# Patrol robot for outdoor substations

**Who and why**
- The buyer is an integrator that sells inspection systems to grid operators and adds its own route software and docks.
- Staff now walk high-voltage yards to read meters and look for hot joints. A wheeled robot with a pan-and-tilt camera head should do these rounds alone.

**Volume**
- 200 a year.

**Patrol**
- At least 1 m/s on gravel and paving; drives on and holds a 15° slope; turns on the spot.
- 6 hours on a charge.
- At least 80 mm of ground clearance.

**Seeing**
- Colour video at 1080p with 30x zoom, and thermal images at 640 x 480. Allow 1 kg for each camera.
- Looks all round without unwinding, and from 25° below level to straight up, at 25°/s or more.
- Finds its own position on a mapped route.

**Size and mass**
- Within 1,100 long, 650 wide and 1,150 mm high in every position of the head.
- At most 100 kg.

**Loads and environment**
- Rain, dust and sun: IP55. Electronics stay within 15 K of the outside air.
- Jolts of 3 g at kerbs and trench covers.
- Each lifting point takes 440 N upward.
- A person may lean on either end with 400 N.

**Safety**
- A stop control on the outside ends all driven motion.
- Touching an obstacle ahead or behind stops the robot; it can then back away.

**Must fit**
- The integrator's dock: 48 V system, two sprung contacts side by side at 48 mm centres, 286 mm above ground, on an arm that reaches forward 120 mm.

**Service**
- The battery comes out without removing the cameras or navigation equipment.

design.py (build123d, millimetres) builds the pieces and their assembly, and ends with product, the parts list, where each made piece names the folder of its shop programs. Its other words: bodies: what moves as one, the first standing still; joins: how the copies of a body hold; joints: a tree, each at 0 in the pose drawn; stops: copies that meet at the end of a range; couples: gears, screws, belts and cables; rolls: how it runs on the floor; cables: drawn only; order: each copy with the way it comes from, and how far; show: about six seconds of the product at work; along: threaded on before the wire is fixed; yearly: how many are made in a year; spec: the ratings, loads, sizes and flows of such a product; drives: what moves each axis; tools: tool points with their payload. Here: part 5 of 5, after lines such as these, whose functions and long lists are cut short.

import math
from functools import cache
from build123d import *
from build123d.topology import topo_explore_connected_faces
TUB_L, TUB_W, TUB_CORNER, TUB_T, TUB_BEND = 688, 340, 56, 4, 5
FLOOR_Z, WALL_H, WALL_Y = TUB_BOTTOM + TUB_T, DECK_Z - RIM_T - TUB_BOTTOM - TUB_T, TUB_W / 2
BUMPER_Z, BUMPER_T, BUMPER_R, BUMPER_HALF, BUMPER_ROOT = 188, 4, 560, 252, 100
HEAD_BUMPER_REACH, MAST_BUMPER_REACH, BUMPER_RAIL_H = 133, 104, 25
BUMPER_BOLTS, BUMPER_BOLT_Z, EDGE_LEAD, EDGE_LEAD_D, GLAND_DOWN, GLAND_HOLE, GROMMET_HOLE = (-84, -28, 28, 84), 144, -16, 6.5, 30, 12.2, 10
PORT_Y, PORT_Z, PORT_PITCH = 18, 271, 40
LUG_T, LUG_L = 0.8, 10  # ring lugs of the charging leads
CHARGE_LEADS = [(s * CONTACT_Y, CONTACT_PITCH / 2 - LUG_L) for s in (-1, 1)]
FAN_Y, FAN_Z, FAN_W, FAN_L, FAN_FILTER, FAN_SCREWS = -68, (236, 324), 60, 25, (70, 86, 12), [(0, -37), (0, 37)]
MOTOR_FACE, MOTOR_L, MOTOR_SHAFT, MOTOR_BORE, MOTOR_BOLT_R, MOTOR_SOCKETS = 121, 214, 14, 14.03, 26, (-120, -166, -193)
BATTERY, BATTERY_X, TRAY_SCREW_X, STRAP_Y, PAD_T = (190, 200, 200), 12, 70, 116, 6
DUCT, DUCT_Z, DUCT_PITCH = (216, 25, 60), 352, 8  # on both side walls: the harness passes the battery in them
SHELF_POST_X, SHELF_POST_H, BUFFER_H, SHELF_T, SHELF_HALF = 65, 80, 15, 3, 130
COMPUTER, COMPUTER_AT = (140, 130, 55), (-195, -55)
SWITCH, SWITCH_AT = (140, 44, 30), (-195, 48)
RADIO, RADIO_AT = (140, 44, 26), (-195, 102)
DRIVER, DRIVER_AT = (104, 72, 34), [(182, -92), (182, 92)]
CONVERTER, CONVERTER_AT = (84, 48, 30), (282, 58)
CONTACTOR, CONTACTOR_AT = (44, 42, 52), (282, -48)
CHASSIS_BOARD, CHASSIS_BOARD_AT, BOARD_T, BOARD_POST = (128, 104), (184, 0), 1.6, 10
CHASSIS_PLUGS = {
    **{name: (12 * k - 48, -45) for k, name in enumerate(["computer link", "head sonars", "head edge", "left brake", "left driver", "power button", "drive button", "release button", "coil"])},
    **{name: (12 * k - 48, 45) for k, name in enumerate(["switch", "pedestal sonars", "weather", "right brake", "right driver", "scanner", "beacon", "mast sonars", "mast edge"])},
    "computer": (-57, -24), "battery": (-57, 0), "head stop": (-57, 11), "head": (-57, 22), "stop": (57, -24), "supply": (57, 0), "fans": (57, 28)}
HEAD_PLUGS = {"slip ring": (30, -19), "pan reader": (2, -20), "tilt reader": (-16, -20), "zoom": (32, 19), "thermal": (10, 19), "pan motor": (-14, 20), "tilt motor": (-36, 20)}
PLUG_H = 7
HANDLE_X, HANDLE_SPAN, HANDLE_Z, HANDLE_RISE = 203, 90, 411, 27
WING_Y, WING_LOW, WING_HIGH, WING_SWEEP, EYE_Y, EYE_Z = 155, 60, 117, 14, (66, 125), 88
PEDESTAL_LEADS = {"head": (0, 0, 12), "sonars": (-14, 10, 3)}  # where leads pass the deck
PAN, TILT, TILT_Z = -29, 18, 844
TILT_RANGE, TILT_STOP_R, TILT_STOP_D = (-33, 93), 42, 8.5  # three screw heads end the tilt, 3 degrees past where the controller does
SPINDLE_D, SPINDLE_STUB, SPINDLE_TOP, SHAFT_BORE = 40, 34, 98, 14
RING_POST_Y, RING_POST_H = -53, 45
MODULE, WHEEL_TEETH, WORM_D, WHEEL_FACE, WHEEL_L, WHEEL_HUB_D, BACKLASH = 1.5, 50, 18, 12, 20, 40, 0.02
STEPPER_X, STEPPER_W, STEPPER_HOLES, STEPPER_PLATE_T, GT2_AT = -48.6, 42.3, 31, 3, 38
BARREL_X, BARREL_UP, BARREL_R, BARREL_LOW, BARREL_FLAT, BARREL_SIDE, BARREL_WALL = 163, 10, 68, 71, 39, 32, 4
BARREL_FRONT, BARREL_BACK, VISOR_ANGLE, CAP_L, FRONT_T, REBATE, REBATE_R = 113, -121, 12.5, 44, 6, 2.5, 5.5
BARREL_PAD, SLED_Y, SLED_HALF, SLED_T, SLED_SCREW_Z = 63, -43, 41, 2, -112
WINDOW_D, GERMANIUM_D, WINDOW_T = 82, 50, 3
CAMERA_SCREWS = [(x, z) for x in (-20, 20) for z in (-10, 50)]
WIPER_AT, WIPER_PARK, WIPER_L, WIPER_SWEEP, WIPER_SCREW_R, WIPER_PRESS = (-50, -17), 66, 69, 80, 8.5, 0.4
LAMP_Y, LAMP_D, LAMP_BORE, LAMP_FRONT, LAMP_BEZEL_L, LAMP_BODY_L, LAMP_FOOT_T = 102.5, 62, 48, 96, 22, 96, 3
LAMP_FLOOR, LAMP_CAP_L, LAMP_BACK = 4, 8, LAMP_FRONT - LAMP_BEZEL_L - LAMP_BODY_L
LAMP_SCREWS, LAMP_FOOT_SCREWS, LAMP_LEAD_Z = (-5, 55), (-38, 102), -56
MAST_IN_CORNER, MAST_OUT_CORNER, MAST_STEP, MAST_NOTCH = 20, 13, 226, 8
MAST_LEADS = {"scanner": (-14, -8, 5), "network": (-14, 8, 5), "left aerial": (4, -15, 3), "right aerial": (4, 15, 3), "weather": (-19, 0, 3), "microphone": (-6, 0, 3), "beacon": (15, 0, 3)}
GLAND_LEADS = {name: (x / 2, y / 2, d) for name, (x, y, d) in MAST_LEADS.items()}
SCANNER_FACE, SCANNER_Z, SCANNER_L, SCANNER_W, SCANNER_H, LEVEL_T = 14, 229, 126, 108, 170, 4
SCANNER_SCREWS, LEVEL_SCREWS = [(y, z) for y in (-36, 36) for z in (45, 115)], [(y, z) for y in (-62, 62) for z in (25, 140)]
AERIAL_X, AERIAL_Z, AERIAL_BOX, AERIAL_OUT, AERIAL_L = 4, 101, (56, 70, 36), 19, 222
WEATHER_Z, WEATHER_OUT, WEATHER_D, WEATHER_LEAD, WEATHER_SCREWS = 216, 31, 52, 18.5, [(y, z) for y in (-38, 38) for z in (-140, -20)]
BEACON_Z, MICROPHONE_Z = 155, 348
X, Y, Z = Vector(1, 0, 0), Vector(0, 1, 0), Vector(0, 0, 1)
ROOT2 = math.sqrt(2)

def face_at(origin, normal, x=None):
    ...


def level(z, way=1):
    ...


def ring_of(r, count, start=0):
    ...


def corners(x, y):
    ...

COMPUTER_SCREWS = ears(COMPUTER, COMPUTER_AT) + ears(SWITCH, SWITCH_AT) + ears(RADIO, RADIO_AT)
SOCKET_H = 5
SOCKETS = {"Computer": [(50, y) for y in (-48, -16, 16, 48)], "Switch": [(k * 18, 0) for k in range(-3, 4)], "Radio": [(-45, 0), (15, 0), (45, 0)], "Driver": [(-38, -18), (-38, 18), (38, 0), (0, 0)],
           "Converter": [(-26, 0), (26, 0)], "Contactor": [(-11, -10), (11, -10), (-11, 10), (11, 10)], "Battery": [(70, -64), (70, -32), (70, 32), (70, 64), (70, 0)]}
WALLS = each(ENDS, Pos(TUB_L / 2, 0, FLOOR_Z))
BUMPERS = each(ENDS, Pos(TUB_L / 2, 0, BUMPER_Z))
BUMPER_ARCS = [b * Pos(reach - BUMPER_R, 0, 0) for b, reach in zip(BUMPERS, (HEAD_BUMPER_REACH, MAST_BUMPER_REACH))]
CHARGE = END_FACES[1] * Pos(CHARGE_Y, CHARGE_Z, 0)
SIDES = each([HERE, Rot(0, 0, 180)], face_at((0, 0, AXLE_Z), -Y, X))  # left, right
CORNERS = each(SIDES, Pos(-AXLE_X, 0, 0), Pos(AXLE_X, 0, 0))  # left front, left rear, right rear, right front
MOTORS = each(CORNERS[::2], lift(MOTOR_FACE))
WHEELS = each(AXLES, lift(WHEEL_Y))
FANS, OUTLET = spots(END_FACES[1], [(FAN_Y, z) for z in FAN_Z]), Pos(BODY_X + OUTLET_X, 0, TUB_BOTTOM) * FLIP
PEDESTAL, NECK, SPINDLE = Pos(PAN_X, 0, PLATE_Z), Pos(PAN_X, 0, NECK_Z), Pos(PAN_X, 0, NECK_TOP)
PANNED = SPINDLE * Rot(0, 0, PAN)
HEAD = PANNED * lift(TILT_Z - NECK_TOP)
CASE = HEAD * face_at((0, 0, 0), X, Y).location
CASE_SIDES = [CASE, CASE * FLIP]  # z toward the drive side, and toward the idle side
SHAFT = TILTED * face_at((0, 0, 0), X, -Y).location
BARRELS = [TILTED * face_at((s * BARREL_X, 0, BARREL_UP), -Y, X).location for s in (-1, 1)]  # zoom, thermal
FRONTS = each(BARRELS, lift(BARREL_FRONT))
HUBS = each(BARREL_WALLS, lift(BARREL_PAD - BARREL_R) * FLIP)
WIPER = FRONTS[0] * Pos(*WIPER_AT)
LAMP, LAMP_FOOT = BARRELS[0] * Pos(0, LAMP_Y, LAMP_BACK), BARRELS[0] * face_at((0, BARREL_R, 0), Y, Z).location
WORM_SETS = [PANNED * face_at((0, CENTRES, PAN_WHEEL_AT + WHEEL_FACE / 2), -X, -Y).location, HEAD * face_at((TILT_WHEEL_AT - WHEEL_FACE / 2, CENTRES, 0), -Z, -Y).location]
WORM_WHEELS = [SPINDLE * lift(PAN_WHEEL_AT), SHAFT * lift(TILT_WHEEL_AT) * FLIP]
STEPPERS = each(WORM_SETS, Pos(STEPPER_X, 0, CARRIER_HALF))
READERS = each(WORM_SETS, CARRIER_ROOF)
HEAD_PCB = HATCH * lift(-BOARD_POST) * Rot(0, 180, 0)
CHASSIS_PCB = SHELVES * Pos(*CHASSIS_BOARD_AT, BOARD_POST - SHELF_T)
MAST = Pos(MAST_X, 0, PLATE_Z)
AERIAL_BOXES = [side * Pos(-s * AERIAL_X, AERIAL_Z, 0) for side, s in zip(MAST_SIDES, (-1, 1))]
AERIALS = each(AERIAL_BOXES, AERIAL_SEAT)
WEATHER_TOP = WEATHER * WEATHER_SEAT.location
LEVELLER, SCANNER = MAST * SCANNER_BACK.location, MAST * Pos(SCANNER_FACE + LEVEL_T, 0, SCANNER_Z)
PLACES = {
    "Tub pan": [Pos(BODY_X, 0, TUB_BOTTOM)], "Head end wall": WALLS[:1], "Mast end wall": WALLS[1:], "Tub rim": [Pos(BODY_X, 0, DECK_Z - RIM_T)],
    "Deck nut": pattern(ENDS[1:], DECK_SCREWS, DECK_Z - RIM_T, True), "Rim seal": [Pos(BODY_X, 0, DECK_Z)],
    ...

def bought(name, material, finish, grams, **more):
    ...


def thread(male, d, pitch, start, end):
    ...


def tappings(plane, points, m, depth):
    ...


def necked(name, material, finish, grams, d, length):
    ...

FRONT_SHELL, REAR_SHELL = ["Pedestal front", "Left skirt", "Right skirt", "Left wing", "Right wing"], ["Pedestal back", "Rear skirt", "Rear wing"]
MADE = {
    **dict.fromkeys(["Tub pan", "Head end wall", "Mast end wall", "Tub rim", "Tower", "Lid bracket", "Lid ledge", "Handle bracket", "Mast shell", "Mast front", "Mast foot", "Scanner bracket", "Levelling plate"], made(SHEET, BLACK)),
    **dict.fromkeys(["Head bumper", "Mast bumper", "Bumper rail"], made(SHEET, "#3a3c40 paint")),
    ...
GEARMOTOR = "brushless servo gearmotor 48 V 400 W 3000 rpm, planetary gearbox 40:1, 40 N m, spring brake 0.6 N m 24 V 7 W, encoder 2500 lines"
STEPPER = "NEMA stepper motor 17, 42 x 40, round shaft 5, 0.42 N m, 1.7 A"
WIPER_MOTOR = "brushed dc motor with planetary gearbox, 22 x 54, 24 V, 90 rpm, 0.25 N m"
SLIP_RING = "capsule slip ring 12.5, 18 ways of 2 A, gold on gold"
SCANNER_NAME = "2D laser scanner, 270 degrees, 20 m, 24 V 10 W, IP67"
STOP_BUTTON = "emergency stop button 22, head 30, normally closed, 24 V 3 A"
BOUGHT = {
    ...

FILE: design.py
    "Gearmotor": bought(GEARMOTOR, "aluminium and steel", "black paint", 2900, threads=tappings(Plane.XY, ring_of(MOTOR_BOLT_R, 4, 45), 5, 10)), "Gearmotor shaft": bought(GEARMOTOR, "steel", "ground steel", 110),
    "Stepper": bought(STEPPER, "laminated steel", "black paint", 215, threads=tappings(Plane.XY, corners(STEPPER_HOLES / 2, STEPPER_HOLES / 2), 3, 4.5)), "Stepper rotor": bought(STEPPER, "steel", "ground steel", 65),
    "Wiper motor": bought(WIPER_MOTOR, "steel and zinc", "steel", 70, threads=tappings(Plane.XY, ring_of(WIPER_SCREW_R, 4), 2.5, 4)), "Wiper shaft": bought(WIPER_MOTOR, "steel", "ground steel", 3),
    "Wiper blade": bought("wiper rubber, 50 long", "rubber EPDM", "black rubber", 1),
    "Slip ring": bought(SLIP_RING, "PBT", "black plastic", 12), "Slip ring rotor": bought(SLIP_RING, "PBT", "black plastic", 4),
    "Magnet ring": bought("coded magnet ring 40 x 56 x 5", "ferrite", "dark grey", 28), "Angle reader": bought("read head of an absolute magnetic encoder, 17 bit, 5 V", "FR4", "green plastic", 6),
    "Zoom camera": bought("network zoom camera block 1080p, 30x, 12 V 5 W", "aluminium and glass", "black paint", 480, threads=tappings(face_at((0, SLED_Y + SLED_T, 0), -Y, X), CAMERA_SCREWS, 3, 6)),
    "Thermal camera": bought("uncooled thermal camera core 640 x 480, lens 25, 12 V 3 W", "aluminium and germanium", "black paint", 350, threads=tappings(face_at((0, SLED_Y + SLED_T, 0), -Y, X), CAMERA_SCREWS, 3, 6)),
    "Window": bought("toughened glass disc 82 x 3", "glass", "clear", 40), "Lamp glass": bought("toughened glass disc 52 x 3", "glass", "clear", 16),
    "Germanium window": bought("coated germanium window 50 x 3", "germanium", "#4a5478 clear", 31), "Window heater": bought("foil ring heater 12 V 2 W, self-limiting", "polyimide", "black plastic", 1),
    "LED module": bought("triple LED module with lenses, 12 V 6 W", "aluminium and acrylic", "#e8e6dc plastic", 18), "Vent": bought("membrane vent plug 12", "PA6", "light grey plastic", 2),
    "Battery": bought("lithium iron phosphate battery 48 V 25 Ah, with two handles, protection board with an off button, thermistor, charge gauge on isolated RS-485, outlets fused 40 A and 10 A, charge inlets fused 15 A behind a blocking diode", "steel case and cells", "#30507a paint", 12000),
    "Computer": bought("fanless computer 24 V 30 W", "aluminium", "dark grey paint", 1200), "Ethernet switch": bought("Ethernet switch, 6 ports, one with PoE, 24 V 10 W", "aluminium", "grey paint", 250),
    "Radio": bought("wireless bridge 802.11n, PoE 24 V 6 W", "aluminium", "light grey paint", 220), "Servo driver": bought("servo driver 48 V, 12 A, 30 A peak, RS-485, inputs for safe torque off and both travel limits, chopper with braking resistor 40 W", "aluminium", "black paint", 340),
    "Converter": bought("dc converter 48 V to 24 V, 8 A", "aluminium", "aluminium", 260), "Contactor": bought("dc contactor 48 V 80 A, coil 24 V", "PA6-GF30", "black plastic", 190),
    **{name: bought(f"hexagon standoff M4 x {h}, male and female", "brass", "nickel", 0.45 * h, threads=[thread(True, 4, 0.7, (0, 0, 0), (0, 0, -8)), thread(False, 4, 0.7, (0, 0, h), (0, 0, h - 12))])
       for name, h in (("Shelf post", SHELF_POST_H), ("Slip ring post", RING_POST_H))},
    "Shelf buffer": bought("rubber buffer mount 15 x 15 M4, stud 10 mm and tapped hole", "rubber and steel", "black rubber", 8, threads=[thread(True, 4, 0.7, (0, 0, 0), (0, 0, -10)), thread(False, 4, 0.7, (0, 0, BUFFER_H), (0, 0, BUFFER_H - 6))]),
    "Handle": bought("bow handle, 90 centres, tapped M5", "stainless steel 304", "chrome", 110, threads=tappings(level(0, -1), [(-HANDLE_SPAN / 2, 0), (HANDLE_SPAN / 2, 0)], 5, 6.5)),
    "Star knob": bought("five-lobe star knob 40, stud M6 x 10", "PA6-GF30", "black plastic", 16, threads=[thread(True, 6, 1, (0, 0, 0), (0, 0, -10))]),
    "Safety edge": bought("safety edge 30 x 23, 520 long, normally closed", "rubber EPDM", "#2c2d30 rubber", 230), "Grommet": bought("rubber grommet for a hole of 10, cable 4", "rubber", "black rubber", 1),
    "Cable bush": bought("rubber cable bush for a hole of 6.5, cable 3 to 4", "rubber", "black rubber", 0.4), "Release button": necked("momentary push button 12, flat, 24 V 2 A, IP67", "aluminium", "black anodised", 8, 12, 10),
    "Cover sonar": bought("ultrasonic sensor 16, 12 V, IP67", "PBT", "dark grey plastic", 8), "Pedestal sonar": bought("ultrasonic sensor 22, 12 V, IP67", "PBT", "#e6dfc4 plastic", 14),
    "Stop button": necked(STOP_BUTTON, "PA6", "black plastic", 35, 22, 14), "Stop button head": bought(STOP_BUTTON, "PA6", "#c0281e plastic", 12),
    "Push button": necked("latching push button 16, 24 V 2 A", "stainless steel 304", "stainless steel", 20, 16, 14),
    "Charging socket": necked("charging socket 22 with screw cap, 60 V 15 A", "zinc", "chrome", 70, 22, 14), "Beacon": necked("signal lamp 22, green, 24 V 1 W", "PC", "#6fe08a plastic", 30, 22, 12),
    "Microphone": necked("weatherproof microphone 12, 12 V", "stainless steel 304", "stainless steel", 15, 12, 12), "Aerial": necked("whip aerial 2.4 GHz with two coils, stud M12", "stainless steel 304", "stainless steel", 40, 12, 14),
    "Weather sensor": bought("temperature and humidity sensor in a louvred shield, 12 V, RS-485", "ASA", "black plastic", 160, threads=[thread(True, 12, 1, (0, 0, 0), (0, 0, 8))]),
    "Service socket": bought("Ethernet panel socket, flanged, IP67", "zinc", "nickel", 35),
    "Scanner": bought(SCANNER_NAME, "die-cast aluminium", "#d9d9d0 paint", 950, threads=tappings(face_at((0, 0, 0), -X, Y), [(y, -z) for y, z in SCANNER_SCREWS], 5, 10)),
    "Scanner optics": bought(SCANNER_NAME, "PC", "#101216 plastic", 150)}


def all_of(*names):
    return [f"{name}-{k + 1}" for name in names for k in range(len(PLACES[name]))]


def share(k, parts, *names):
    """The k-th of so many equal shares of each piece's copies."""
    return [copy for name in names for n in [len(PLACES[name]) // parts] for copy in all_of(name)[k * n:(k + 1) * n]]


def place_of(copy):
    name, _, number = copy.rpartition("-")
    return PLACES[name][int(number) - 1]


def point(place, p=(0, 0, 0)):
    return [round(v, 3) for v in (place * Pos(*p)).position]


def way(place, v=Z):
    return [round(c, 6) for c in (place * Pos(v)).position - place.position]


def paired(first, second, kind):
    """Joins each copy of the first list to its share of the second."""
    first, second = (all_of(x) if isinstance(x, str) else x for x in (first, second))
    return [[copy, second[k * len(second) // len(first)], kind] for k, copy in enumerate(first)]


WHEEL_NAMES, AXES = ["left front", "left rear", "right rear", "right front"], ["pan", "tilt"]
COVERS, BARREL_TUBES, FRONT_PLATES, END_WALLS = ["Head cover-1", "Mast cover-1"], ["Zoom barrel-1", "Thermal barrel-1"], ["Zoom front-1", "Thermal front-1"], ["Head end wall-1", "Mast end wall-1"]
SHELF_NUTS = all_of("Unit nut")[:len(COMPUTER_SCREWS)], all_of("Unit nut")[len(COMPUTER_SCREWS):]
BODIES = {
    "frame": ["Tub pan-1"],
    **{name: share(k, 4, "Axle", "Axle flange", "Axle bearing inner", "Axle sleeve", "Sprocket collar", "Axle key", "Sprocket", "Axle circlip", "Wheel rim", "Tyre", "Wheel trim", "Wheel bolt", "Trim screw") + ([] if k % 2 else [f"Gearmotor shaft-{k // 2 + 1}"]) for k, name in enumerate(WHEEL_NAMES)},
    "left idler": ["Idler roller-1"], "right idler": ["Idler roller-2"],
    "head": all_of("Tilt housing", "Drive side plate", "Idle side plate", "Side plate screw", "Hatch", "Hatch gasket", "Hatch screw", "Pan hub", "Pan seal", "Pan spacer", "Pan bearing outer", "Pan deck", "Pan deck screw", "Pan hub screw",
                   "Slip ring rotor", "Slip ring post", "Slip ring arm", "Slip ring arm screw", "Worm carrier", "Worm bearing outer", "Eccentric bush", "Carrier screw", "Stepper plate", "Stepper plate screw", "Stepper", "Stepper screw", "Stepper belt", "Angle reader", "Reader screw", "Head board", "Hatch stud", "Hatch standoff",
                   "Tilt bearing housing", "Tilt housing screw", "Tilt seal", "Tilt bearing outer") + share(1, 2, "Board screw") + all_of("Tilt stop")[:2],
    "barrels": all_of("Tilt shaft", "Tilt bearing inner", "Barrel key", "Zoom barrel", "Thermal barrel", "Barrel hub", "Hub screw", "Hub set screw", "Sled", "Sled nut", "Sled screw", "Zoom camera", "Thermal camera", "Camera screw", "Zoom front", "Thermal front",
                      "Window", "Thermal ring", "Germanium window", "Window heater", "Front screw", "Barrel gasket", "Cap gasket", "Barrel cap", "Cap screw", "Vent", "Wiper motor", "Wiper O-ring", "Wiper screw", "Lamp body", "Lamp cap", "Lamp bezel", "LED module",
                      "Lamp glass", "Lamp foot", "Lamp screw", "Lamp foot screw") + share(1, 2, "Worm wheel", "Magnet ring", "Wheel key") + all_of("Head circlip")[1:] + all_of("Cable bush")[:2] + ["Tilt stop-3"],
    **{f"{name} worm": share(k, 2, "Worm", "Worm bearing inner", "Worm pulley") + [f"Pulley set screw-{2 * k + 1}"] for k, name in enumerate(AXES)},
    **{f"{name} rotor": share(k, 2, "Stepper rotor", "Stepper pulley") + [f"Pulley set screw-{2 * k + 2}"] for k, name in enumerate(AXES)},
    "wiper": all_of("Wiper arm", "Wiper blade", "Wiper shaft")}

# Every screw takes medium threadlocker, which also seals the threads that pass a cover. The worms and chains are greased.
# Non-setting sealant beds what comes off for service: the towers' tops, side plates, eccentric bushes, barrel hubs, spindle, boxes and panel parts
# For work on drives and electronics the deck comes off in layers of four screws each: a bright plate with all that stands on it, the cover, the tower.
JOINS = [
    # TIG welds, which also fill the reliefs at the ends of the folds
    *paired(END_WALLS + all_of("Floor rail", "Tub rim"), "Tub pan", "weld"), *paired(END_WALLS, "Tub rim", "weld"), *paired("Bumper rail", ["Head bumper-1", "Mast bumper-1"], "weld"), *paired("Mast front", "Mast shell", "weld"),
    *[[all_of(end)[0], side, "weld"] for end, *sides in (FRONT_SHELL, REAR_SHELL) for side in all_of(*sides)], *paired(all_of("Left wing", "Right wing", "Rear wing"), all_of("Left skirt", "Right skirt", "Rear skirt"), "weld"),
    *paired("Axle flange", "Axle", "weld"), *paired("Torque pin", "Nut plate", "weld"),
    # clinched: the sheet flows into a groove under each part's knurl, which is drawn plain
    *paired("Bumper nut", END_WALLS, "press"), *paired("Strap nut", "Battery tray", "press"), *paired("Tower nut", "Tower", "press"), *paired("Tower face nut", "Tower", "press"), *paired("Lid nut", "Lid bracket", "press"),
    *paired("Deck nut", "Tub rim", "press"), *paired("Handle bracket nut", "Handle bracket", "press"), *paired("Sled nut", "Sled", "press"), *paired(SHELF_NUTS[0], "Computer shelf", "press"), *paired(SHELF_NUTS[1], "Power shelf", "press"),
    *paired("Mast side nut", ["Scanner bracket-1", "Mast foot-1"], "press"), *paired("Levelling nut", "Scanner bracket", "press"), *paired(all_of("Aerial box nut", "Weather nut"), "Mast shell", "press"),
    *paired("Board standoff", "Power shelf", "press"), *paired("Hatch stud", "Hatch", "press"), *paired("Tyre", "Wheel rim", "press"),
    # the seals are sold 0.2 over their bores, and the bearings' seats are turned to k5 against a shoulder or circlip; all are drawn at their nominal size
    *paired("Axle seal", "Axle housing", "press"), *paired("Pan seal", "Pan hub", "press"), *paired("Tilt seal", "Tilt bearing housing", "press"),
    *paired("Axle bearing inner", "Axle", "press"), *paired("Pan bearing inner", "Spindle", "press"), *paired("Tilt bearing inner", "Tilt shaft", "press"), *paired("Worm bearing inner", "Worm", "press"),
    # retaining compound, and acrylic adhesive
    *paired("Worm bearing outer", "Worm carrier", "glue"), *paired("Wiper arm", "Wiper shaft", "glue"), *paired("Lid rib", "Lid", "glue"),
    # adhesive tape
    *paired("Lid seal", "Lid ledge", "glue"), *paired("Rim seal", "Tub rim", "glue"), *paired("Battery pad", "Battery strap", "glue"), *paired("Window heater", ["Window-1", "Thermal front-1"], "glue"),
    *paired("Tower seal", "Tower", "glue"), *paired("Cable duct", "Tub pan", "glue"), *paired("Deck gasket", all_of("Pedestal plate", "Mast plate"), "glue"),
    # polyurethane adhesive sealant: a bead between each lid seal and its tower, round the scanner bracket, and in the pedestal's seam
    *paired("Lid seal", "Tower", "glue"), *paired(["Mast shell-1", "Mast front-1"], "Scanner bracket", "glue"), *paired(all_of("Left wing", "Right wing", "Left skirt", "Right skirt"), all_of("Rear wing", "Rear skirt"), "glue"),
    *paired("Pedestal front", "Pedestal plate", "glue"), *paired(["Pedestal back-1", "Neck-1"], "Top plate", "glue"),
    *paired("Cable gland", END_WALLS, "glue"), *paired("Pedestal bung", "Pedestal plate", "glue"), *paired("Cable bush", ["Zoom barrel-1", "Lamp cap-1", *["Mast shell-1"] * 3], "glue"),
    *paired("Safety edge", "Bumper rail", "glue"), *paired("Sonar cup", COVERS, "glue"), *paired("Cover sonar", "Sonar cup", "glue"), *paired("Pedestal sonar", "Pedestal front", "glue"),
    *paired("Magnet ring", "Worm wheel", "glue"), *paired("Slip ring arm", "Slip ring rotor", "glue"), *paired(["Window-1", "Thermal ring-1"], FRONT_PLATES, "glue"), *paired("Germanium window", "Thermal ring", "glue"),
    *paired("Vent", "Barrel cap", "glue"), *paired("Wiper blade", "Wiper arm", "glue"),
    *paired(["Lamp bezel-1", "Lamp cap-1"], "Lamp body", "glue"), *paired(["LED module-1", "Lamp glass-1"], "Lamp bezel", "glue")]


def hinge(name, on_body, place, axis, **more):
    return {"name": name, "type": "hinge", "on": on_body, "moves": more.pop("moves", name), "at": point(place), "axis": axis, **more}


JOINTS = [
    *[hinge(name, "frame", place, [0, -1, 0]) for name, place in zip(WHEEL_NAMES, WHEELS)],
    *[hinge(f"{side} idler", "frame", place, [0, -1, 0]) for side, place in zip(("left", "right"), PLACES["Idler roller"])],
    hinge("pan", "frame", SPINDLE, [0, 0, 1], moves="head"),
    hinge("tilt", "head", HEAD, way(HEAD, -X), moves="barrels", range=[end - TILT for end in TILT_RANGE]),
    *[hinge(f"{name} worm", "head", place, way(place)) for name, place in zip(AXES, WORM_SETS)],
    *[hinge(f"{name} rotor", "head", place, way(place)) for name, place in zip(AXES, STEPPERS)],
    hinge("wiper", "barrels", WIPER, way(WIPER, -Z), range=[0, WIPER_SWEEP])]

STOPS = [{"joint": "wiper", "at": angle, "between": ["Wiper arm-1", screw_head]} for angle, screw_head in ((0, "Wiper screw-2"), (WIPER_SWEEP, "Wiper screw-1"))]
STOPS += [{"joint": "tilt", "at": end - TILT, "between": ["Tilt stop-3", f"Tilt stop-{k + 1}"]} for k, end in enumerate(TILT_RANGE)]

COUPLES = [
    {"follows": "left rear", "drive": "left front", "between": ["Sprocket-2", "Sprocket-1"], "belt": "Drive chain-1"},
    {"follows": "right front", "drive": "right rear", "between": ["Sprocket-4", "Sprocket-3"], "belt": "Drive chain-2"},
    *[{"follows": f"{side} idler", "drive": wheel, "between": [f"Idler roller-{k + 1}", f"Sprocket-{2 * k + 1}"], "belt": f"Drive chain-{k + 1}", "crossed": True} for k, (side, wheel) in enumerate(zip(("left", "right"), WHEEL_NAMES[::2]))],
    {"follows": "pan worm", "drive": "pan", "ratio": WHEEL_TEETH, "between": ["Worm-1", "Worm wheel-1"]},
    {"follows": "tilt worm", "drive": "tilt", "ratio": -WHEEL_TEETH, "between": ["Worm-2", "Worm wheel-2"]},
    *[{"follows": f"{name} rotor", "drive": f"{name} worm", "between": [f"Stepper pulley-{k + 1}", f"Worm pulley-{k + 1}"], "belt": f"Stepper belt-{k + 1}"} for k, name in enumerate(AXES)]]

#   A brake gives 24 to 30 N m a side: it holds on that slope, and stays under the 34 that would pitch the robot over there. The drivers ramp at 2 m/s2 at most.
#   Within 1 m of what scanner or sonars see, the speed is 0.2 m/s, from which the robot stops in 14 of a safety edge's 23.
# Head: at 1.2 A the stepper holds 0.3 N m and gives 0.2 at 500 rpm, x 2 x 50 x 0.4; the worms, with a lead of 4.8 degrees, lock themselves. The eccentric bushes set 0.06 degrees of play.
# Wiper: run at a third of its speed; its driver limits the current to 0.32 A, and the stops end each stroke.
DRIVES = [
    *[{"joint": name, "by": [f"Gearmotor-{k + 1}", f"Gearmotor shaft-{k + 1}"], "rated": 40, "peak": 64, "speed": 450, "brake": True} for k, name in enumerate(WHEEL_NAMES[::2])],
    *[{"joint": name, "by": [f"Stepper-{k + 1}", f"Stepper rotor-{k + 1}"], "rated": 8, "peak": 12, "speed": 30} for k, name in enumerate(AXES)],
    {"joint": "wiper", "by": ["Wiper motor-1", "Wiper shaft-1"], "rated": 0.25, "peak": 0.35, "speed": 150}]


# ---- Order of assembly
def put(what, along=Z, travel=40):
    """Steps that bring copies in along an axis of their own; those that come the same way share a step."""
    steps = {}
    for copy in all_of(what) if isinstance(what, str) else what:
        steps.setdefault(tuple(way(place_of(copy), along)), []).append(copy)
    return [{"put": names, "from": list(direction), "travel": travel} for direction, names in steps.items()]


def first(copy):
    return [{"put": [copy]}]


def together(names, along=Z, travel=40):
    """The parts of one bought unit."""
    return [{"put": names, "from": way(place_of(names[0]), along), "travel": travel}]


def group(name, steps, direction, travel):
    return [{"group": name, "steps": steps}, {"put": ["@" + name], "from": list(direction), "travel": travel}]


def lowered(names, aside):
    """Down through the tub's opening, then sideways into place."""
    return [{"put": names, "path": [list(aside), [0, 0, 320]]}]


def wound(copy):
    return [{"put": [copy], "in_place": "wound"}]


def bearing(kind, number, along=Z, travel=60):
    return together([f"{kind} bearing outer-{number}", f"{kind} bearing inner-{number}"], along, travel)


def corner_steps(k):
    """A cartridge is built on its axle, where each bearing is pressed home by its inner ring, and screwed in from inside the tub."""
    mine, n, out = lambda name: share(k, 4, name), k + 1, way(CORNERS[k])
    housing = [*first(f"Axle housing-{n}"), *put(mine("Axle seal"), -Z, 15), *put(mine("Housing O-ring"), -Z, 20)]
    cartridge = [*first(f"Axle-{n}"), *put(mine("Axle flange"), Z, 20), *group(f"axle housing {n}", housing, way(CORNERS[k], -Z), 100), *bearing("Axle", 2 * n, -Z, 90), *put(mine("Axle sleeve"), -Z, 75), *put(mine("Axle spacer"), -Z, 75),
                 *bearing("Axle", 2 * n - 1, -Z), *put(mine("Housing circlip"), -Z, 45), *put(mine("Sprocket collar"), -Z, 45), *put(mine("Axle key"), Z, 10)]
    return [*group(f"axle {n}", cartridge, out, 60), *lowered(mine("Housing screw"), way(CORNERS[k], Z * -45)), *lowered(mine("Sprocket"), way(CORNERS[k], Z * -45)), *lowered(mine("Axle circlip"), way(CORNERS[k], Z * -20))]


def nut_plate_steps(k):
    return [{"group": f"nut plate {k + 1}", "steps": [*first(f"Nut plate-{k + 1}"), *put([f"Torque pin-{k + 1}"], -Z, 10)]}, *lowered([f"@nut plate {k + 1}"], way(SIDES[k], Z * -30))]


def side_steps(k):
    mine, n = lambda name: share(k, 2, name), k + 1
    motor = [{"put": [f"Gearmotor-{n}", f"Gearmotor shaft-{n}"]}, *put(mine("Motor bracket")), *put(mine("Gearbox screw"), Z, 15), *put(mine("Torque bush"), -Z, 15)]
    inward = way(SIDES[k], Z * -30)
    return [{"group": f"tensioner {n}", "steps": [*first(f"Tensioner arm-{n}"), *together(mine("Idler stud") + mine("Idler roller"), Z, 10), *put(mine("Idler screw"), Z, 15)]}, *lowered([f"@tensioner {n}"], inward),
            *lowered(mine("Tensioner screw"), inward), *wound(f"Drive chain-{n}"),
            {"group": f"gearmotor {n}", "steps": motor}, *lowered([f"@gearmotor {n}"], inward), *put(mine("Bracket washer"), Z, 10), *put(mine("Bracket screw"), Z, 20), *lowered(mine("Cable duct"), inward)]


def worm_set_steps(k):
    mine, n = lambda name: share(k, 2, name), k + 1
    return [*first(f"Worm carrier-{n}"), *bearing("Worm", 2 * n - 1, Z, 70), *put(mine("Worm"), Z, 70), *bearing("Worm", 2 * n, Z, 30), *put(mine("Stepper plate"), Z, 25), *put(mine("Stepper plate screw"), Z, 10),
            *together(mine("Stepper") + mine("Stepper rotor"), -Z, 30), *put(mine("Stepper screw"), Z, 10), *put(mine("Worm pulley"), Z, 20), *put(mine("Stepper pulley"), Z, 25),
            *put(mine("Pulley set screw"), Z, 10), *wound(f"Stepper belt-{n}"), *put(mine("Angle reader"), Z, 10), *put(mine("Reader screw"), Z, 10)]


def worm_wheel_steps(k, along):
    n = k + 1
    return [*put([f"Wheel key-{n}"], Z, 10), *group(f"worm wheel {n}", [*first(f"Worm wheel-{n}"), *put([f"Magnet ring-{n}"], Z, 10)], way(WORM_WHEELS[k]), along), *put([f"Head circlip-{n}"], Z if k == 0 else -Z, along)]


def side_plate_steps(k):
    n = k + 1
    return [*first(["Drive side plate-1", "Idle side plate-1"][k]),
            *group(f"bearing housing {n}", [*first(f"Tilt bearing housing-{n}"), *put([f"Tilt seal-{n}"], -Z, 12)], way(CASE_SIDES[k], -Z), 15), *put(share(k, 2, "Tilt housing screw"), Z, 20),
            *put(all_of("Tilt stop")[:2 * k], Z, 10)]


def barrel_steps(k):
    mine, n, ahead = lambda name: share(k, 2, name), k + 1, way(BARRELS[k])
    tube_steps = [*first(BARREL_TUBES[k]), {"put": mine("Barrel hub"), "path": [way(HUBS[k], Z * 15), way(BARRELS[k], Z * -170)]}, *put(mine("Hub screw"), Z, 20)]
    if k == 0:
        lamp = [*first("Lamp body-1"), *put("Lamp bezel", Z, 15), *put("LED module", Z, 25), *put("Lamp glass", Z, 10), *put("Lamp cap", -Z, 15), *put("Lamp foot", -Z, 10), *put("Lamp screw", Z, 15)]
        tube_steps += [*group("lamp", lamp, way(LAMP_FOOT), 20), *put("Lamp foot screw", Z, 15), *put(all_of("Cable bush")[:2], Z, 10), *put(["Tilt stop-3"], Z, 10)]
        front = [*put("Window", Z, 10), *put(["Window heater-1"], -Z, 10), *put("Wiper O-ring", -Z, 10), *together(["Wiper motor-1", "Wiper shaft-1"], -Z, 20), *put("Wiper screw", Z, 12),
                 *group("wiper", [*first("Wiper arm-1"), *put("Wiper blade", -Z, 10)], ahead, 15)]
    else:
        front = [*put("Thermal ring", Z, 10), *put("Germanium window", -Z, 10), *put(["Window heater-2"], -Z, 10)]
    sled = [*first(f"Sled-{n}"), *put(mine("Sled nut"), Z, 6), *put(["Zoom camera-1", "Thermal camera-1"][k:n], Y, 10), *put(mine("Camera screw"), Z, 10)]
    return [*put([f"Barrel key-{n}"], Z, 10), *group(f"barrel {n}", tube_steps, way(HUBS[k]), 35), *put(mine("Hub set screw"), Z, 20), *group(f"sled {n}", sled, way(BARRELS[k], -Z), 240), *put(mine("Sled screw"), Z, 12),
            *put(mine("Barrel gasket"), Z, 45), *group(f"front {n}", [*first(FRONT_PLATES[k]), *front], ahead, 100), *put(mine("Front screw"), Z, 15),
            *put(mine("Cap gasket"), -Z, 10), *group(f"cap {n}", [*first(f"Barrel cap-{n}"), *put(mine("Vent"), Z, 10)], way(BARRELS[k], -Z), 20), *put(mine("Cap screw"), Z, 50)]


def deck_steps(k):
    mine, n = lambda name: share(k, 2, name), k + 1
    tower = [*first(f"Tower-{n}"), *put(mine("Tower nut"), Z, 8), *put(mine("Tower face nut"), Z, 8), *put(mine("Cleat"), Z, 8), *put(mine("Cleat screw"), Z, 10),
             *put(mine("Tower seal"), Y, 15), *put(mine("Lid ledge"), Z, 10), *put(mine("Ledge screw"), Z, 10), *put(mine("Lid seal"), Z, 25)]
    cups = [step for j, (cup, eye) in enumerate(zip(mine("Sonar cup"), mine("Cover sonar"))) for step in group(f"sonar {n}.{j + 1}", [*first(cup), *put([eye], Z, 50)], way(place_of(cup), Vector(-1, 0, -1) / ROOT2), 10)]
    brackets = [step for j in (2 * k, 2 * k + 1) for step in group(f"handle bracket {j + 1}", [*first(f"Handle bracket-{j + 1}"), *put(share(j, 4, "Handle bracket nut"), Z, 6)], -Z, 30)]
    cover = [*first(COVERS[k]), *cups, *brackets, *put(mine("Handle"), Z, 10), *put(mine("Handle screw"), Z, 12), *(put("Release button", Z, 25) + put("Release button nut", Z, 20) if k else [])]
    return [*group(f"tower {n}", tower, Z, 20), *put(share(k, 3, "Deck screw"), Z, 15), *group(f"cover {n}", cover, Z, 100), *put(mine("Handle bracket screw"), Z, 12)]


def wheel_steps(k):
    mine, n = lambda name: share(k, 4, name), k + 1
    return [*group(f"wheel {n}", [*first(f"Wheel rim-{n}"), *put(mine("Tyre"), Z, 70)], way(CORNERS[k]), 70), *put(mine("Wheel bolt"), Z, 25), *put(mine("Wheel trim"), Z, 20), *put(mine("Trim screw"), Z, 25)]


def each_of(steps, count):
    return [step for k in range(count) for step in steps(k)]


def end_wall_steps(k):
    return group(f"end wall {k + 1}", [*first(END_WALLS[k]), *put(share(k, 2, "Bumper nut"), Z, 8)], way(WALLS[k], X), 70)


def bumper_steps(k):
    plate = ["Head bumper-1", "Mast bumper-1"][k]
    return [*put([f"Cable gland-{k + 1}"], Z, 15), *lowered([f"Gland nut-{k + 1}"], way(WALLS[k], X * -40)),
            *group(f"bumper {k + 1}", [*first(plate), *put([f"Bumper rail-{k + 1}"], -Z), *put([f"Safety edge-{k + 1}"], X)], way(BUMPERS[k], X), 30), *put(share(k, 2, "Bumper screw"), Z, 15)]


PAN_MODULE = [
    *first("Spindle-1"), *group("pan hub", [*first("Pan hub-1"), *put("Pan seal", -Z, 15)], Z, 100), *bearing("Pan", 1, Z, 90), *put("Pan sleeve", Z, 75), *put("Pan spacer", Z, 75), *bearing("Pan", 2, Z, 65), *put("Spindle circlip", Z, 50),
    *put("Pan deck", Z, 50), *put("Pan deck screw", Z, 15), *worm_wheel_steps(0, 30),
    *together(["Slip ring-1", "Slip ring rotor-1"], Z, 30), *put("Slip ring screw", Z, 10), *put("Slip ring post", Z, 12), *put("Slip ring arm", Z, 10), *put("Slip ring arm screw", Z, 10),
    *group("pan drive", worm_set_steps(0), way(WORM_SETS[0], -X), 50), *put(share(0, 2, "Eccentric bush"), Z, 8), *put(share(0, 2, "Carrier screw"), Z, 20)]
# The tilt shaft stands on the anvil while each bearing is pressed by its inner ring against a circlip; the outer rings then slide into their housings by hand.
TILT_SHAFT_STEPS = [*first("Tilt shaft-1"), *put(["Head circlip-3"], Z, 60), *bearing("Tilt", 1), *worm_wheel_steps(1, 190), *put(["Head circlip-4"], -Z, 60), *bearing("Tilt", 2)]
TILT_MODULE = [
    *side_plate_steps(0), *group("tilt shaft", TILT_SHAFT_STEPS, way(CASE, -Z), 60),
    *group("tilt drive", worm_set_steps(1), way(WORM_SETS[1], -X), 50), *put(share(1, 2, "Eccentric bush"), Z, 8), *put(share(1, 2, "Carrier screw"), Z, 20)]
HEAD_STEPS = [
    *first("Tilt housing-1"), {"group": "pan module", "steps": PAN_MODULE}, {"put": ["@pan module"], "path": [[0, 0, 57], way(CASE, Z * -170)]}, *put("Pan hub screw", Z, 20),
    *group("tilt module", TILT_MODULE, way(CASE), 220), *group("idle side", side_plate_steps(1), way(CASE, -Z), 60), *put("Side plate screw", Z, 15),
    *each_of(barrel_steps, 2), *put("Hatch gasket", Z, 10),
    *group("hatch", [*first("Hatch-1"), *put("Hatch stud", -Z, 10), *put("Hatch standoff", Z, 10), *put("Head board", Z, 8), *put(share(1, 2, "Board screw"), Z, 10)], Z, 40), *put("Hatch screw", Z, 12)]
MAST_STEPS = [
    *first("Mast shell-1"), *put("Aerial box nut", Z, 6), *put("Weather nut", Z, 6), *put("Mast front", X), *put("Tie mount", Z, 10), *put("Tie screw", Z, 12), *put(all_of("Cable bush")[2:], Z, 10), *put("Beacon", Z, 30), *put(["Panel nut M22-3"], Z, 25), *put("Microphone", Z, 25), *put(["Panel nut M12-4"], Z, 25),
    {"group": "scanner bracket", "steps": [*first("Scanner bracket-1"), *put(share(0, 2, "Mast side nut"), Z, 6), *put("Levelling nut", Z, 6)]},
    {"put": ["@scanner bracket"], "turn": {"at": point(MAST, (SCANNER_FACE, 0, MAST_STEP)), "axis": [0, 1, 0], "angle": 20}, "path": [[0, 0, 34], [120, 0, 0]]},
    *put(share(0, 2, "Mast screw"), Z, 12),
    *[step for k in (0, 1) for step in group(f"aerial {k + 1}", [*first(f"Aerial box-{k + 1}"), *put([f"Aerial-{k + 1}"], Z, 20), *put([f"Panel nut M12-{k + 1}"], Z, 15)], way(AERIAL_BOXES[k]), 20)],
    *put("Aerial box screw", Z, 45), *group("weather", [*first("Weather bracket-1"), *put("Weather sensor", -Z, 20), *put(["Panel nut M12-3"], Z, 10)], -X, 20), *put("Weather screw", Z, 12),
    *group("scanner", [{"put": ["Scanner-1", "Scanner optics-1"]}, *put("Levelling plate", -Z, 20), *put("Scanner screw", Z, 15)], X, 60), *put("Levelling screw", Z, 12)]
ORDER = [
    *first("Tub pan-1"), *put("Floor rail"), *each_of(end_wall_steps, 2), *group("rim", [*first("Tub rim-1"), *put("Deck nut", Z, 8)], Z, 40), *each_of(nut_plate_steps, 2), *put("Grommet", Z, 15),
    *each_of(corner_steps, 4), *each_of(side_steps, 2), *each_of(bumper_steps, 2),
    *group("charge box", [*first("Charge box-1"), *put("Charge contact", Z, 10), *put(all_of("Terminal screw", "Contact screw"), Z, 25),
                          *put("Terminal bush", Z, 45), *put("Cable lug", Z, 45), *put("Contact nut", Z, 45)], X, 20), *put("Charge box screw", Z, 45),
    *together(["Stop button-1", "Stop button head-1"], Z, 45), *together(["Stop button-2", "Stop button head-2"], Z, 45), *put("Push button", Z, 35), *put("Charging socket", Z, 30), *put(all_of("Panel nut M22")[:2] + ["Panel nut M22-4"], Z, 55), *put("Panel nut M16", Z, 30), *put("Service socket", Z, 30), *put("Socket screw", Z, 10),
    *put(all_of("Filter fan", "Outlet filter"), Z, 35), *put(all_of("Fan screw", "Outlet screw"), Z, 20),
    *group("tray", [*first("Battery tray-1"), *put("Strap nut", Z, 8)], Z, 300), *put("Tray screw", Z, 15), *put("Shelf post", Z, 15), *put("Shelf buffer", Z, 15),
    {"group": "computer shelf", "steps": [*first("Computer shelf-1"), *put(SHELF_NUTS[0], Z, 6)]}, {"put": ["@computer shelf"], "path": [[0, 0, 20], [60, 0, 0], [0, 0, 200]]},

    {"group": "power shelf", "steps": [*first("Power shelf-1"), *put(SHELF_NUTS[1], Z, 6), *put("Board standoff", -Z, 15)]}, {"put": ["@power shelf"], "path": [[0, 0, 20], [-60, 0, 0], [0, 0, 200]]}, *put("Shelf screw", Z, 12),
    *put(all_of("Computer", "Ethernet switch", "Radio", "Servo driver", "Converter", "Contactor", "Chassis board"), Z, 180), *put("Unit screw", Z, 12), *put(share(0, 2, "Board screw"), Z, 10),
    *put("Rim seal", Z, 10), *[step for k in (0, 1) for step in group(f"lid bracket {k + 1}", [*first(f"Lid bracket-{k + 1}"), *put(share(k, 2, "Lid nut"), Z, 6)], Z, 20)], *put(share(2, 3, "Deck screw"), Z, 15), *each_of(deck_steps, 2),
    *group("pedestal base", [*first("Pedestal plate-1"), *put("Post", Z, 10), *put("Post screw", Z, 20), *put("Pedestal bung", Z, 10), *put(["Deck gasket-1"], -Z, 10)], Z, 20),
    *group("mast base", [*first("Mast plate-1"), *put(["Deck gasket-2"], -Z, 10), *put("Mast gland", Z, 20), *put("Mast gland nut", Z, 15),
                         *group("mast foot", [*first("Mast foot-1"), *put(share(1, 2, "Mast side nut"), Z, 6)], Z, 40), *put("Mast bolt", Z, 20), *put("Mast nut", Z, 10)], Z, 20),
    *put("Plate screw", Z, 20),
    *group("pedestal", [*first("Pedestal front-1"), *[step for side in FRONT_SHELL[1:] for step in put(side, X, 180)], *put("Pedestal sonar", Z, 20),
                        *group("rear shell", [*first("Pedestal back-1"), *[{"put": all_of(side), "from": [-1, 0, 0], "travel": 180} for side in REAR_SHELL[1:]]], X, 180)], Z, 170),
    *put("Top plate", Z, 20), *put("Neck", Z, 20), *put("Neck screw", Z, 30),
    *group("head", HEAD_STEPS, Z, 60), *put("Spindle screw"), *group("mast", MAST_STEPS, Z, 60), *put(share(1, 2, "Mast screw"), Z, 12),
    *each_of(wheel_steps, 4),
    # the battery goes in and out under the lid
    {"put": ["Battery-1"], "path": [[0, 0, 330], [0, -450, 0]]},
    {"group": "strap", "steps": [*first("Battery strap-1"), *put("Battery pad", -Z, 10)]}, {"put": ["@strap"], "path": [[0, 0, 330], [0, -450, 0]]}, *put("Strap screw", Z, 340),
    {"group": "lid", "steps": [*first("Lid-1"), *put("Lid rib", Y, 10)]}, {"put": ["@lid"], "path": [[0, 0, 36], [2.5, 0, 0], [0, 0, 18], [0, -450, 0]]}, *put("Star knob", Z, 20)]


# ---- Cables
def at(place, x=0, y=0, z=0):
    return (place * Pos(x, y, z)).position


def cable(d, corners_on_its_way, body="frame", then=None, finish="black rubber"):
    """Straight runs with bends of 3.2 diameters between them. then: the corner from which on it lies on another body, and that body."""
    p = [Vector(c) for c in corners_on_its_way]
    runs = [(b - a).normalized() for a, b in zip(p, p[1:])]
    through = [(0, p[0], runs[0])]
    for k, (a, b) in enumerate(zip(runs, runs[1:]), 1):
        lead_in = 3.2 * d * math.tan(math.radians(a.get_angle(b)) / 2)
        through += [(k, p[k] - a * lead_in, a), (k, p[k] + b * lead_in, b)] if lead_in > 0.5 else []
    through.append((len(runs), p[-1], runs[-1]))
    return {"d": d, "finish": finish, "through": [[then[1] if then and k >= then[0] else body, [round(v, 2) for v in spot], [round(v, 4) for v in run]] for k, spot, run in through]}


def over(start, lane, end, via=()):
    """From the last of some corners up or down to a height, across by way of some spots, and on to the first of some others."""
    start, end = ([Vector(c) for c in (part if isinstance(part, list) else [part])] for part in (start, end))
    return [*start, *[Vector(x, y, lane) for x, y in ((start[-1].X, start[-1].Y), *via, (end[0].X, end[0].Y))], *end]


def ducted(start, side, lane, end):
    """From the head end to the mast end, in one of the seven lanes of a duct, or half a lane on between two thin cables."""
    length, deep, _ = DUCT
    return over(start, DUCT_Z + lane * DUCT_PITCH, end, [(BATTERY_X + s * (length / 2 + 22), side * (WALL_Y - TUB_T - deep / 2)) for s in (-1, 1)])


def from_motor(k, lead):
    """From a socket toward the tub's end, and out past the edge of the shelf."""
    z, bend = MOTOR_SOCKETS[lead], -76 - 9 * lead
    return [at(MOTORS[k], -42, 0, z), at(MOTORS[k], bend, 0, z), at(MOTORS[k], bend, 0, SHELF_HALF + 8 - MOTOR_FACE)]


def behind(place, *depths, x=0):
    return [at(place, x, 0, -z) for z in depths]


def sockets(name, kind, size, copy=0):
    return [at(PLACES[name][copy], x, y, size[2] + SOCKET_H) for x, y in SOCKETS[kind]]


def chained(sensors):
    """Leads from the back of each sensor to the back of the next."""
    def side(place, other):
        return [at(place, z=-z) + (other.position - place.position).normalized() * 3 for z in (15, 36)]
    return [cable(3, side(a, b) + side(b, a)[::-1]) for a, b in zip(sensors, sensors[1:])]


AT_BATTERY, AT_CONTACTOR, AT_CONVERTER = sockets("Battery", "Battery", BATTERY), sockets("Contactor", "Contactor", CONTACTOR), sockets("Converter", "Converter", CONVERTER)
AT_COMPUTER, AT_SWITCH, AT_RADIO = sockets("Computer", "Computer", COMPUTER), sockets("Ethernet switch", "Switch", SWITCH), sockets("Radio", "Radio", RADIO)
AT_DRIVERS = [sockets("Servo driver", "Driver", DRIVER, k) for k in (0, 1)]
AT_BOARD = {name: at(CHASSIS_PCB, x, y, BOARD_T + PLUG_H) for name, (x, y) in CHASSIS_PLUGS.items()}
COVER_SONARS = [[PLACES["Cover sonar"][5 * end + k] for k in (3, 0, 1, 2, 4)] for end in (0, 1)]
PEDESTAL_SONARS = [PLACES["Pedestal sonar"][k] for k in (2, 0, 1, 3)]
UNDER_SLIP_RING = [at(SPINDLE, x, y, SPINDLE_TOP - 24) for x, y in ring_of(3.4, 3)]


def to_head_board(start, height, plug):
    """Up to a height over the tilt axis, and across to the board under the hatch."""
    return over(start, TILT_Z + height, at(HEAD_PCB, *HEAD_PLUGS[plug], BOARD_T + PLUG_H))


def down_mast(lead, z):
    """From a height in the mast down to its gland, and through it."""
    return [at(MAST, *MAST_LEADS[lead][:2], h) for h in (z, 72)] + [at(MAST, *GLAND_LEADS[lead][:2], 46)]


EDGE_LEADS = [[at(arc, BUMPER_R, 0, EDGE_LEAD), at(arc, BUMPER_R - 20, 0, EDGE_LEAD), at(wall, 32, 0, -GLAND_DOWN), at(wall, -24, 0, -GLAND_DOWN)] for arc, wall in zip(BUMPER_ARCS, BUMPERS)]
SCANNER_LEADS = {lead: [at(SCANNER, -14, MAST_LEADS[lead][1], 24), *down_mast(lead, SCANNER_Z + 24)] for lead in ("scanner", "network")}


def barrel_cable(k):
    """From a camera through the tilt shaft, and in a loop to the head board."""
    s, back, slot = (1, -1)[k], (-46, -11)[k], (-30, -15)[k]
    inside = [at(BARRELS[k], *p) for p in ((4 * s, 6, back), (4 * s, 6, back - 24), (34 * s, -BARREL_UP, back - 24), (34 * s, -BARREL_UP, 0))] + [at(SHAFT, 0, 0, slot), at(SHAFT, -34, 0, slot)]
    return cable(4, to_head_board([*inside, at(HEAD, slot, 82, -11)], 42, ("zoom", "thermal")[k])[::-1], "head", (4, "barrels"))


def in_barrel(k, d, *points):
    return cable(d, [at(BARRELS[k], *p) for p in points], "barrels")


# Each cable holds all the cores of its circuit, out and back. The plugs at its ends, the ties between and 80 of slack at the head board and under each bright plate are left out
# Rails: 48 V from the battery (fuse 40 A), through the contactor to both servo drivers (2 x 12 A, 30 A peak, 4 mm2); 48 V (fuse 10 A, 1.5 mm2) to the converter, which gives 24 V, 8 A to the chassis board.
#   Each branch of the chassis board has a fuse that the converter can blow: computer 2.5 A (it draws 1.3), switch, radio and scanner 1.6 A (0.8), beacon and fans 0.5 A (0.25), head 1.6 A (0.9),
#   stop loop 2.5 A (1.6), and behind it head motors 1.6 A (0.8) and the drivers' safety inputs 0.25 A. The board also makes 12 V for the sensors (fuse 1 A) and 5 V, 0.5 A.
#   The head board makes 12 V, 3 A for cameras, lamp and heaters, and 5 V, 0.5 A. The battery is charged through the contacts or the socket (fuse 15 A, 2.5 mm2); its diode keeps both dead off the charger.
#   Its gauge reports charge, current, cell voltages and temperature on the RS-485 bus; the charging current proves that the robot has docked.
#   For storage the button of its protection board shuts both outlets, so that the idle converter cannot drain it
# Wheel motors: each on its servo driver, by one cable for the phases and one for the encoder; the drivers hang on the chassis board's RS-485 bus. Each brake has a cable of its own to the board (24 V, 0.3 A).
# Stop loop: the two stop buttons, in series through the chassis board, break the 24 V of both brakes, of the head's three motors, and of the drive button, which feeds the contactor's coil and the drivers' safe torque off inputs.
#   Transistors of the chassis board switch coil and brakes as well. While the release button is held, it lifts the brakes so that the robot can be pushed.
# Safety edges: each breaks one travel limit input of both drivers, which stop and refuse that direction; the robot can back away.
# Pan and tilt steppers: a driver each on the head board (24 V, 1.2 A), which also reads both angle readers, switches the lamp and reverses the wiper.
# Cameras: 12 V from the head board, and Ethernet through it and the slip ring to the switch. Each barrel has one cable, which ends in a plug block behind its camera; lamp, wiper and heaters branch off there.
# Ultrasonic sensors (three chains) and weather sensor: 12 V and RS-485 from the chassis board. Scanner: Ethernet to the switch. Microphone: the computer's audio input. Aerials: the radio.
CABLES = [
    cable(8, over(AT_BATTERY[0], 356, AT_CONTACTOR[2]), finish="orange rubber"), *[cable(6, over(AT_CONTACTOR[k], 300 + 12 * k, AT_DRIVERS[k][2]), finish="orange rubber") for k in (0, 1)],
    cable(5, over(AT_BATTERY[1], 356, AT_CONVERTER[0]), finish="orange rubber"), cable(5, over(AT_CONVERTER[1], 272, AT_BOARD["supply"]), finish="red rubber"),
    *[cable(4, over(AT_BATTERY[2] + Y * 4 * s, 380, [at(CHARGE, *lead, -36), at(lug, 0, LUG_L, 9)]), finish=colour)
      for s, lead, lug, colour in zip((-1, 1), CHARGE_LEADS, PLACES["Cable lug"], ("black rubber", "red rubber"))],
    cable(6, over(AT_BATTERY[3], 348, behind(PLACES["Charging socket"][0], 48, 24)), finish="orange rubber"), cable(3, over(AT_BATTERY[4], 338, AT_BOARD["battery"])),
    # wheel drives and stop loop
    *[cable(d, ducted(from_motor(0, n), -1, n - 3, end)) for n, (d, end) in enumerate(((7, AT_DRIVERS[0][0]), (4, AT_BOARD["left brake"]), (5, AT_DRIVERS[0][1])))],
    *[cable(d, over(from_motor(1, n), lane, end)) for n, (d, lane, end) in enumerate(((7, 284, AT_DRIVERS[1][1]), (4, 320, AT_BOARD["right brake"]), (5, 300, AT_DRIVERS[1][0])))],
    *[cable(4, over(AT_BOARD[name], 270, AT_DRIVERS[k][3])) for k, name in enumerate(("left driver", "right driver"))],
    cable(3, over(AT_BOARD["coil"], 286, AT_CONTACTOR[3])), cable(4, over(behind(PLACES["Stop button"][0], 47, 61), 322, AT_BOARD["stop"])),
    cable(4, ducted(behind(PLACES["Stop button"][1], 47, 61), 1, 0.5, AT_BOARD["head stop"])),
    *[cable(3, over(behind(place, 28, 42), 372 - 6 * k, AT_BOARD[name])) for k, (place, name) in enumerate(zip(PLACES["Push button"], ("power button", "drive button")))],
    cable(3, over(behind(PLACES["Release button"][0], 18, 30), 330, AT_BOARD["release button"])),
    cable(4, ducted(EDGE_LEADS[0], -1, 2, AT_BOARD["head edge"])), cable(4, over(EDGE_LEADS[1], 280, AT_BOARD["mast edge"])),
    *[cable(2, over([at(fan, 22, 22, -FAN_L - out) for out in (0, 14)], 292 + 12 * k, AT_BOARD["fans"] + Y * (2 * k - 1) * 1.2)) for k, fan in enumerate(FANS)],
    # computer and network
    cable(4, ducted(AT_COMPUTER[0], -1, 0, AT_BOARD["computer"]), finish="red rubber"), cable(4, ducted(AT_COMPUTER[1], -1, 1, AT_BOARD["computer link"])), cable(4, ducted(AT_SWITCH[5], 1, -3, AT_BOARD["switch"]), finish="red rubber"),
    cable(5, over(AT_COMPUTER[3], 296, AT_SWITCH[4]), finish="blue rubber"), cable(5, over(AT_RADIO[0], 274, AT_SWITCH[1]), finish="blue rubber"),
    cable(5, [*behind(PLACES["Service socket"][0], 26, 46), Vector(*tuple(AT_SWITCH[0])[:2], PORT_Z), AT_SWITCH[0]], finish="blue rubber"),
    # ultrasonic sensors
    *[lead for chain in (*COVER_SONARS, PEDESTAL_SONARS) for lead in chained(chain)],
    cable(3, ducted(behind(COVER_SONARS[0][-1], 16, 27), -1, 3, AT_BOARD["head sonars"])), cable(3, over(behind(COVER_SONARS[1][-1], 16, 27), 380, AT_BOARD["mast sonars"])),
    cable(3, ducted([*behind(PEDESTAL_SONARS[-1], 16, 50), at(PEDESTAL, *PEDESTAL_LEADS["sonars"][:2], EYE_Z)], 1, 3, AT_BOARD["pedestal sonars"])),
    # mast
    cable(5, over(SCANNER_LEADS["scanner"], 288, AT_BOARD["scanner"])), cable(5, ducted(AT_SWITCH[6], 1, 2, SCANNER_LEADS["network"][::-1]), finish="blue rubber"),
    *[cable(3, ducted(AT_RADIO[k + 1], 1, 2 * k - 1, [at(AERIALS[k], z=-14), at(AERIALS[k], z=-45), *down_mast(f"{side} aerial", AERIAL_Z - 10)][::-1])) for k, side in enumerate(("left", "right"))],
    cable(3, over([at(WEATHER_TOP, z=8), at(WEATHER_TOP, z=WEATHER_LEAD - 0.5), *down_mast("weather", WEATHER_Z + WEATHER_LEAD)], 305, AT_BOARD["weather"])),
    cable(3, ducted(AT_COMPUTER[2], 1, 0, [*behind(PLACES["Microphone"][0], 20), *down_mast("microphone", MICROPHONE_Z)][::-1])),
    cable(3, over([*behind(PLACES["Beacon"][0], 22), *down_mast("beacon", BEACON_Z)], 296, AT_BOARD["beacon"])),
    # up the pedestal to the slip ring, and on from its rotor
    cable(5, ducted(UNDER_SLIP_RING[0], 1, -2, AT_BOARD["head"])), *[cable(4, over(AT_SWITCH[4 - k], 300 + 12 * k, UNDER_SLIP_RING[k]), finish="blue rubber") for k in (1, 2)],
    cable(4, to_head_board([at(PANNED, 0, y, SPINDLE_TOP + z) for y, z in ((0, 7), (0, 20.5), (-34, 20.5))], 40, "slip ring"), "head"),
    *[cable(3, to_head_board([at(READERS[k], -4, 0, z) for z in (BOARD_T + 5, 18)], 30 + 6 * k, f"{name} reader"), "head") for k, name in enumerate(AXES)],
    *[cable(3, to_head_board([at(STEPPERS[k], 0, STEPPER_W / 2 + y, -35) for y in (5, 18)], 42 + 6 * k, f"{name} motor"), "head") for k, name in enumerate(AXES)],
    barrel_cable(0), barrel_cable(1),
    in_barrel(0, 4, (0, 14, -43), (0, 30, -43), (0, 48, LAMP_LEAD_Z), (0, LAMP_Y, LAMP_LEAD_Z), (0, LAMP_Y, LAMP_BACK + LAMP_BODY_L + 4)),
    in_barrel(0, 2, (*WIPER_AT, BARREL_FRONT - FRONT_T - 54), (*WIPER_AT, -60), (-5, 5, -60), (-5, 5, -46)),
    *[in_barrel(k, 1.5, (x, 32.5, front), (x, 32.5, back - 10), (x + 8, 11, back - 10), (x + 8, 11, back))
      for k, (front, back) in enumerate(((BARREL_FRONT - WINDOW_T, -46), (BARREL_FRONT - FRONT_T, -11))) for x in (-13, -10)]]

product = {
    "name": "Substation patrol robot", "yearly": 200,
    "pieces": {**{name: {"folder": name.lower().replace(" ", "_"), **entry} for name, entry in MADE.items()}, **BOUGHT},
    "bodies": BODIES, "joins": JOINS, "joints": JOINTS, "stops": STOPS, "couples": COUPLES, "drives": DRIVES, "cables": CABLES, "order": ORDER,
    "rolls": {"along": [-1, 0, 0], "wheels": [[name, f"Tyre-{k + 1}"] for k, name in enumerate(WHEEL_NAMES)]},
    "tools": [{"on": name, "at": point(front), "payload_kg": 1} for name, front in zip(BARREL_TUBES, FRONTS)],
    "show": [{"move": {"roll": 700, "pan": -61}, "seconds": 2}, {"move": {"tilt": 45}, "seconds": 1.2}, {"move": {"wiper": WIPER_SWEEP}, "seconds": 0.5}, {"move": {"wiper": 0}, "seconds": 0.5},
             {"move": {"pan": -150, "tilt": -25}, "seconds": 2}, {"move": {"roll": 0, "pan": 0, "tilt": 0}, "seconds": 2}],
    "spec": {"grams": 80000, "volts": 48, "ip": 55, "run_hours": 6, "hot": dict.fromkeys(all_of("Window heater"), 40),
             "loads": [{"on": "Handle-1", "newtons": 440, "way": [0, 0, 1]}, {"on": "Head bumper-1", "newtons": 400, "way": [0, 0, -1], "at": point(BUMPERS[0], (HEAD_BUMPER_REACH - 10, 0, 0))}]}}
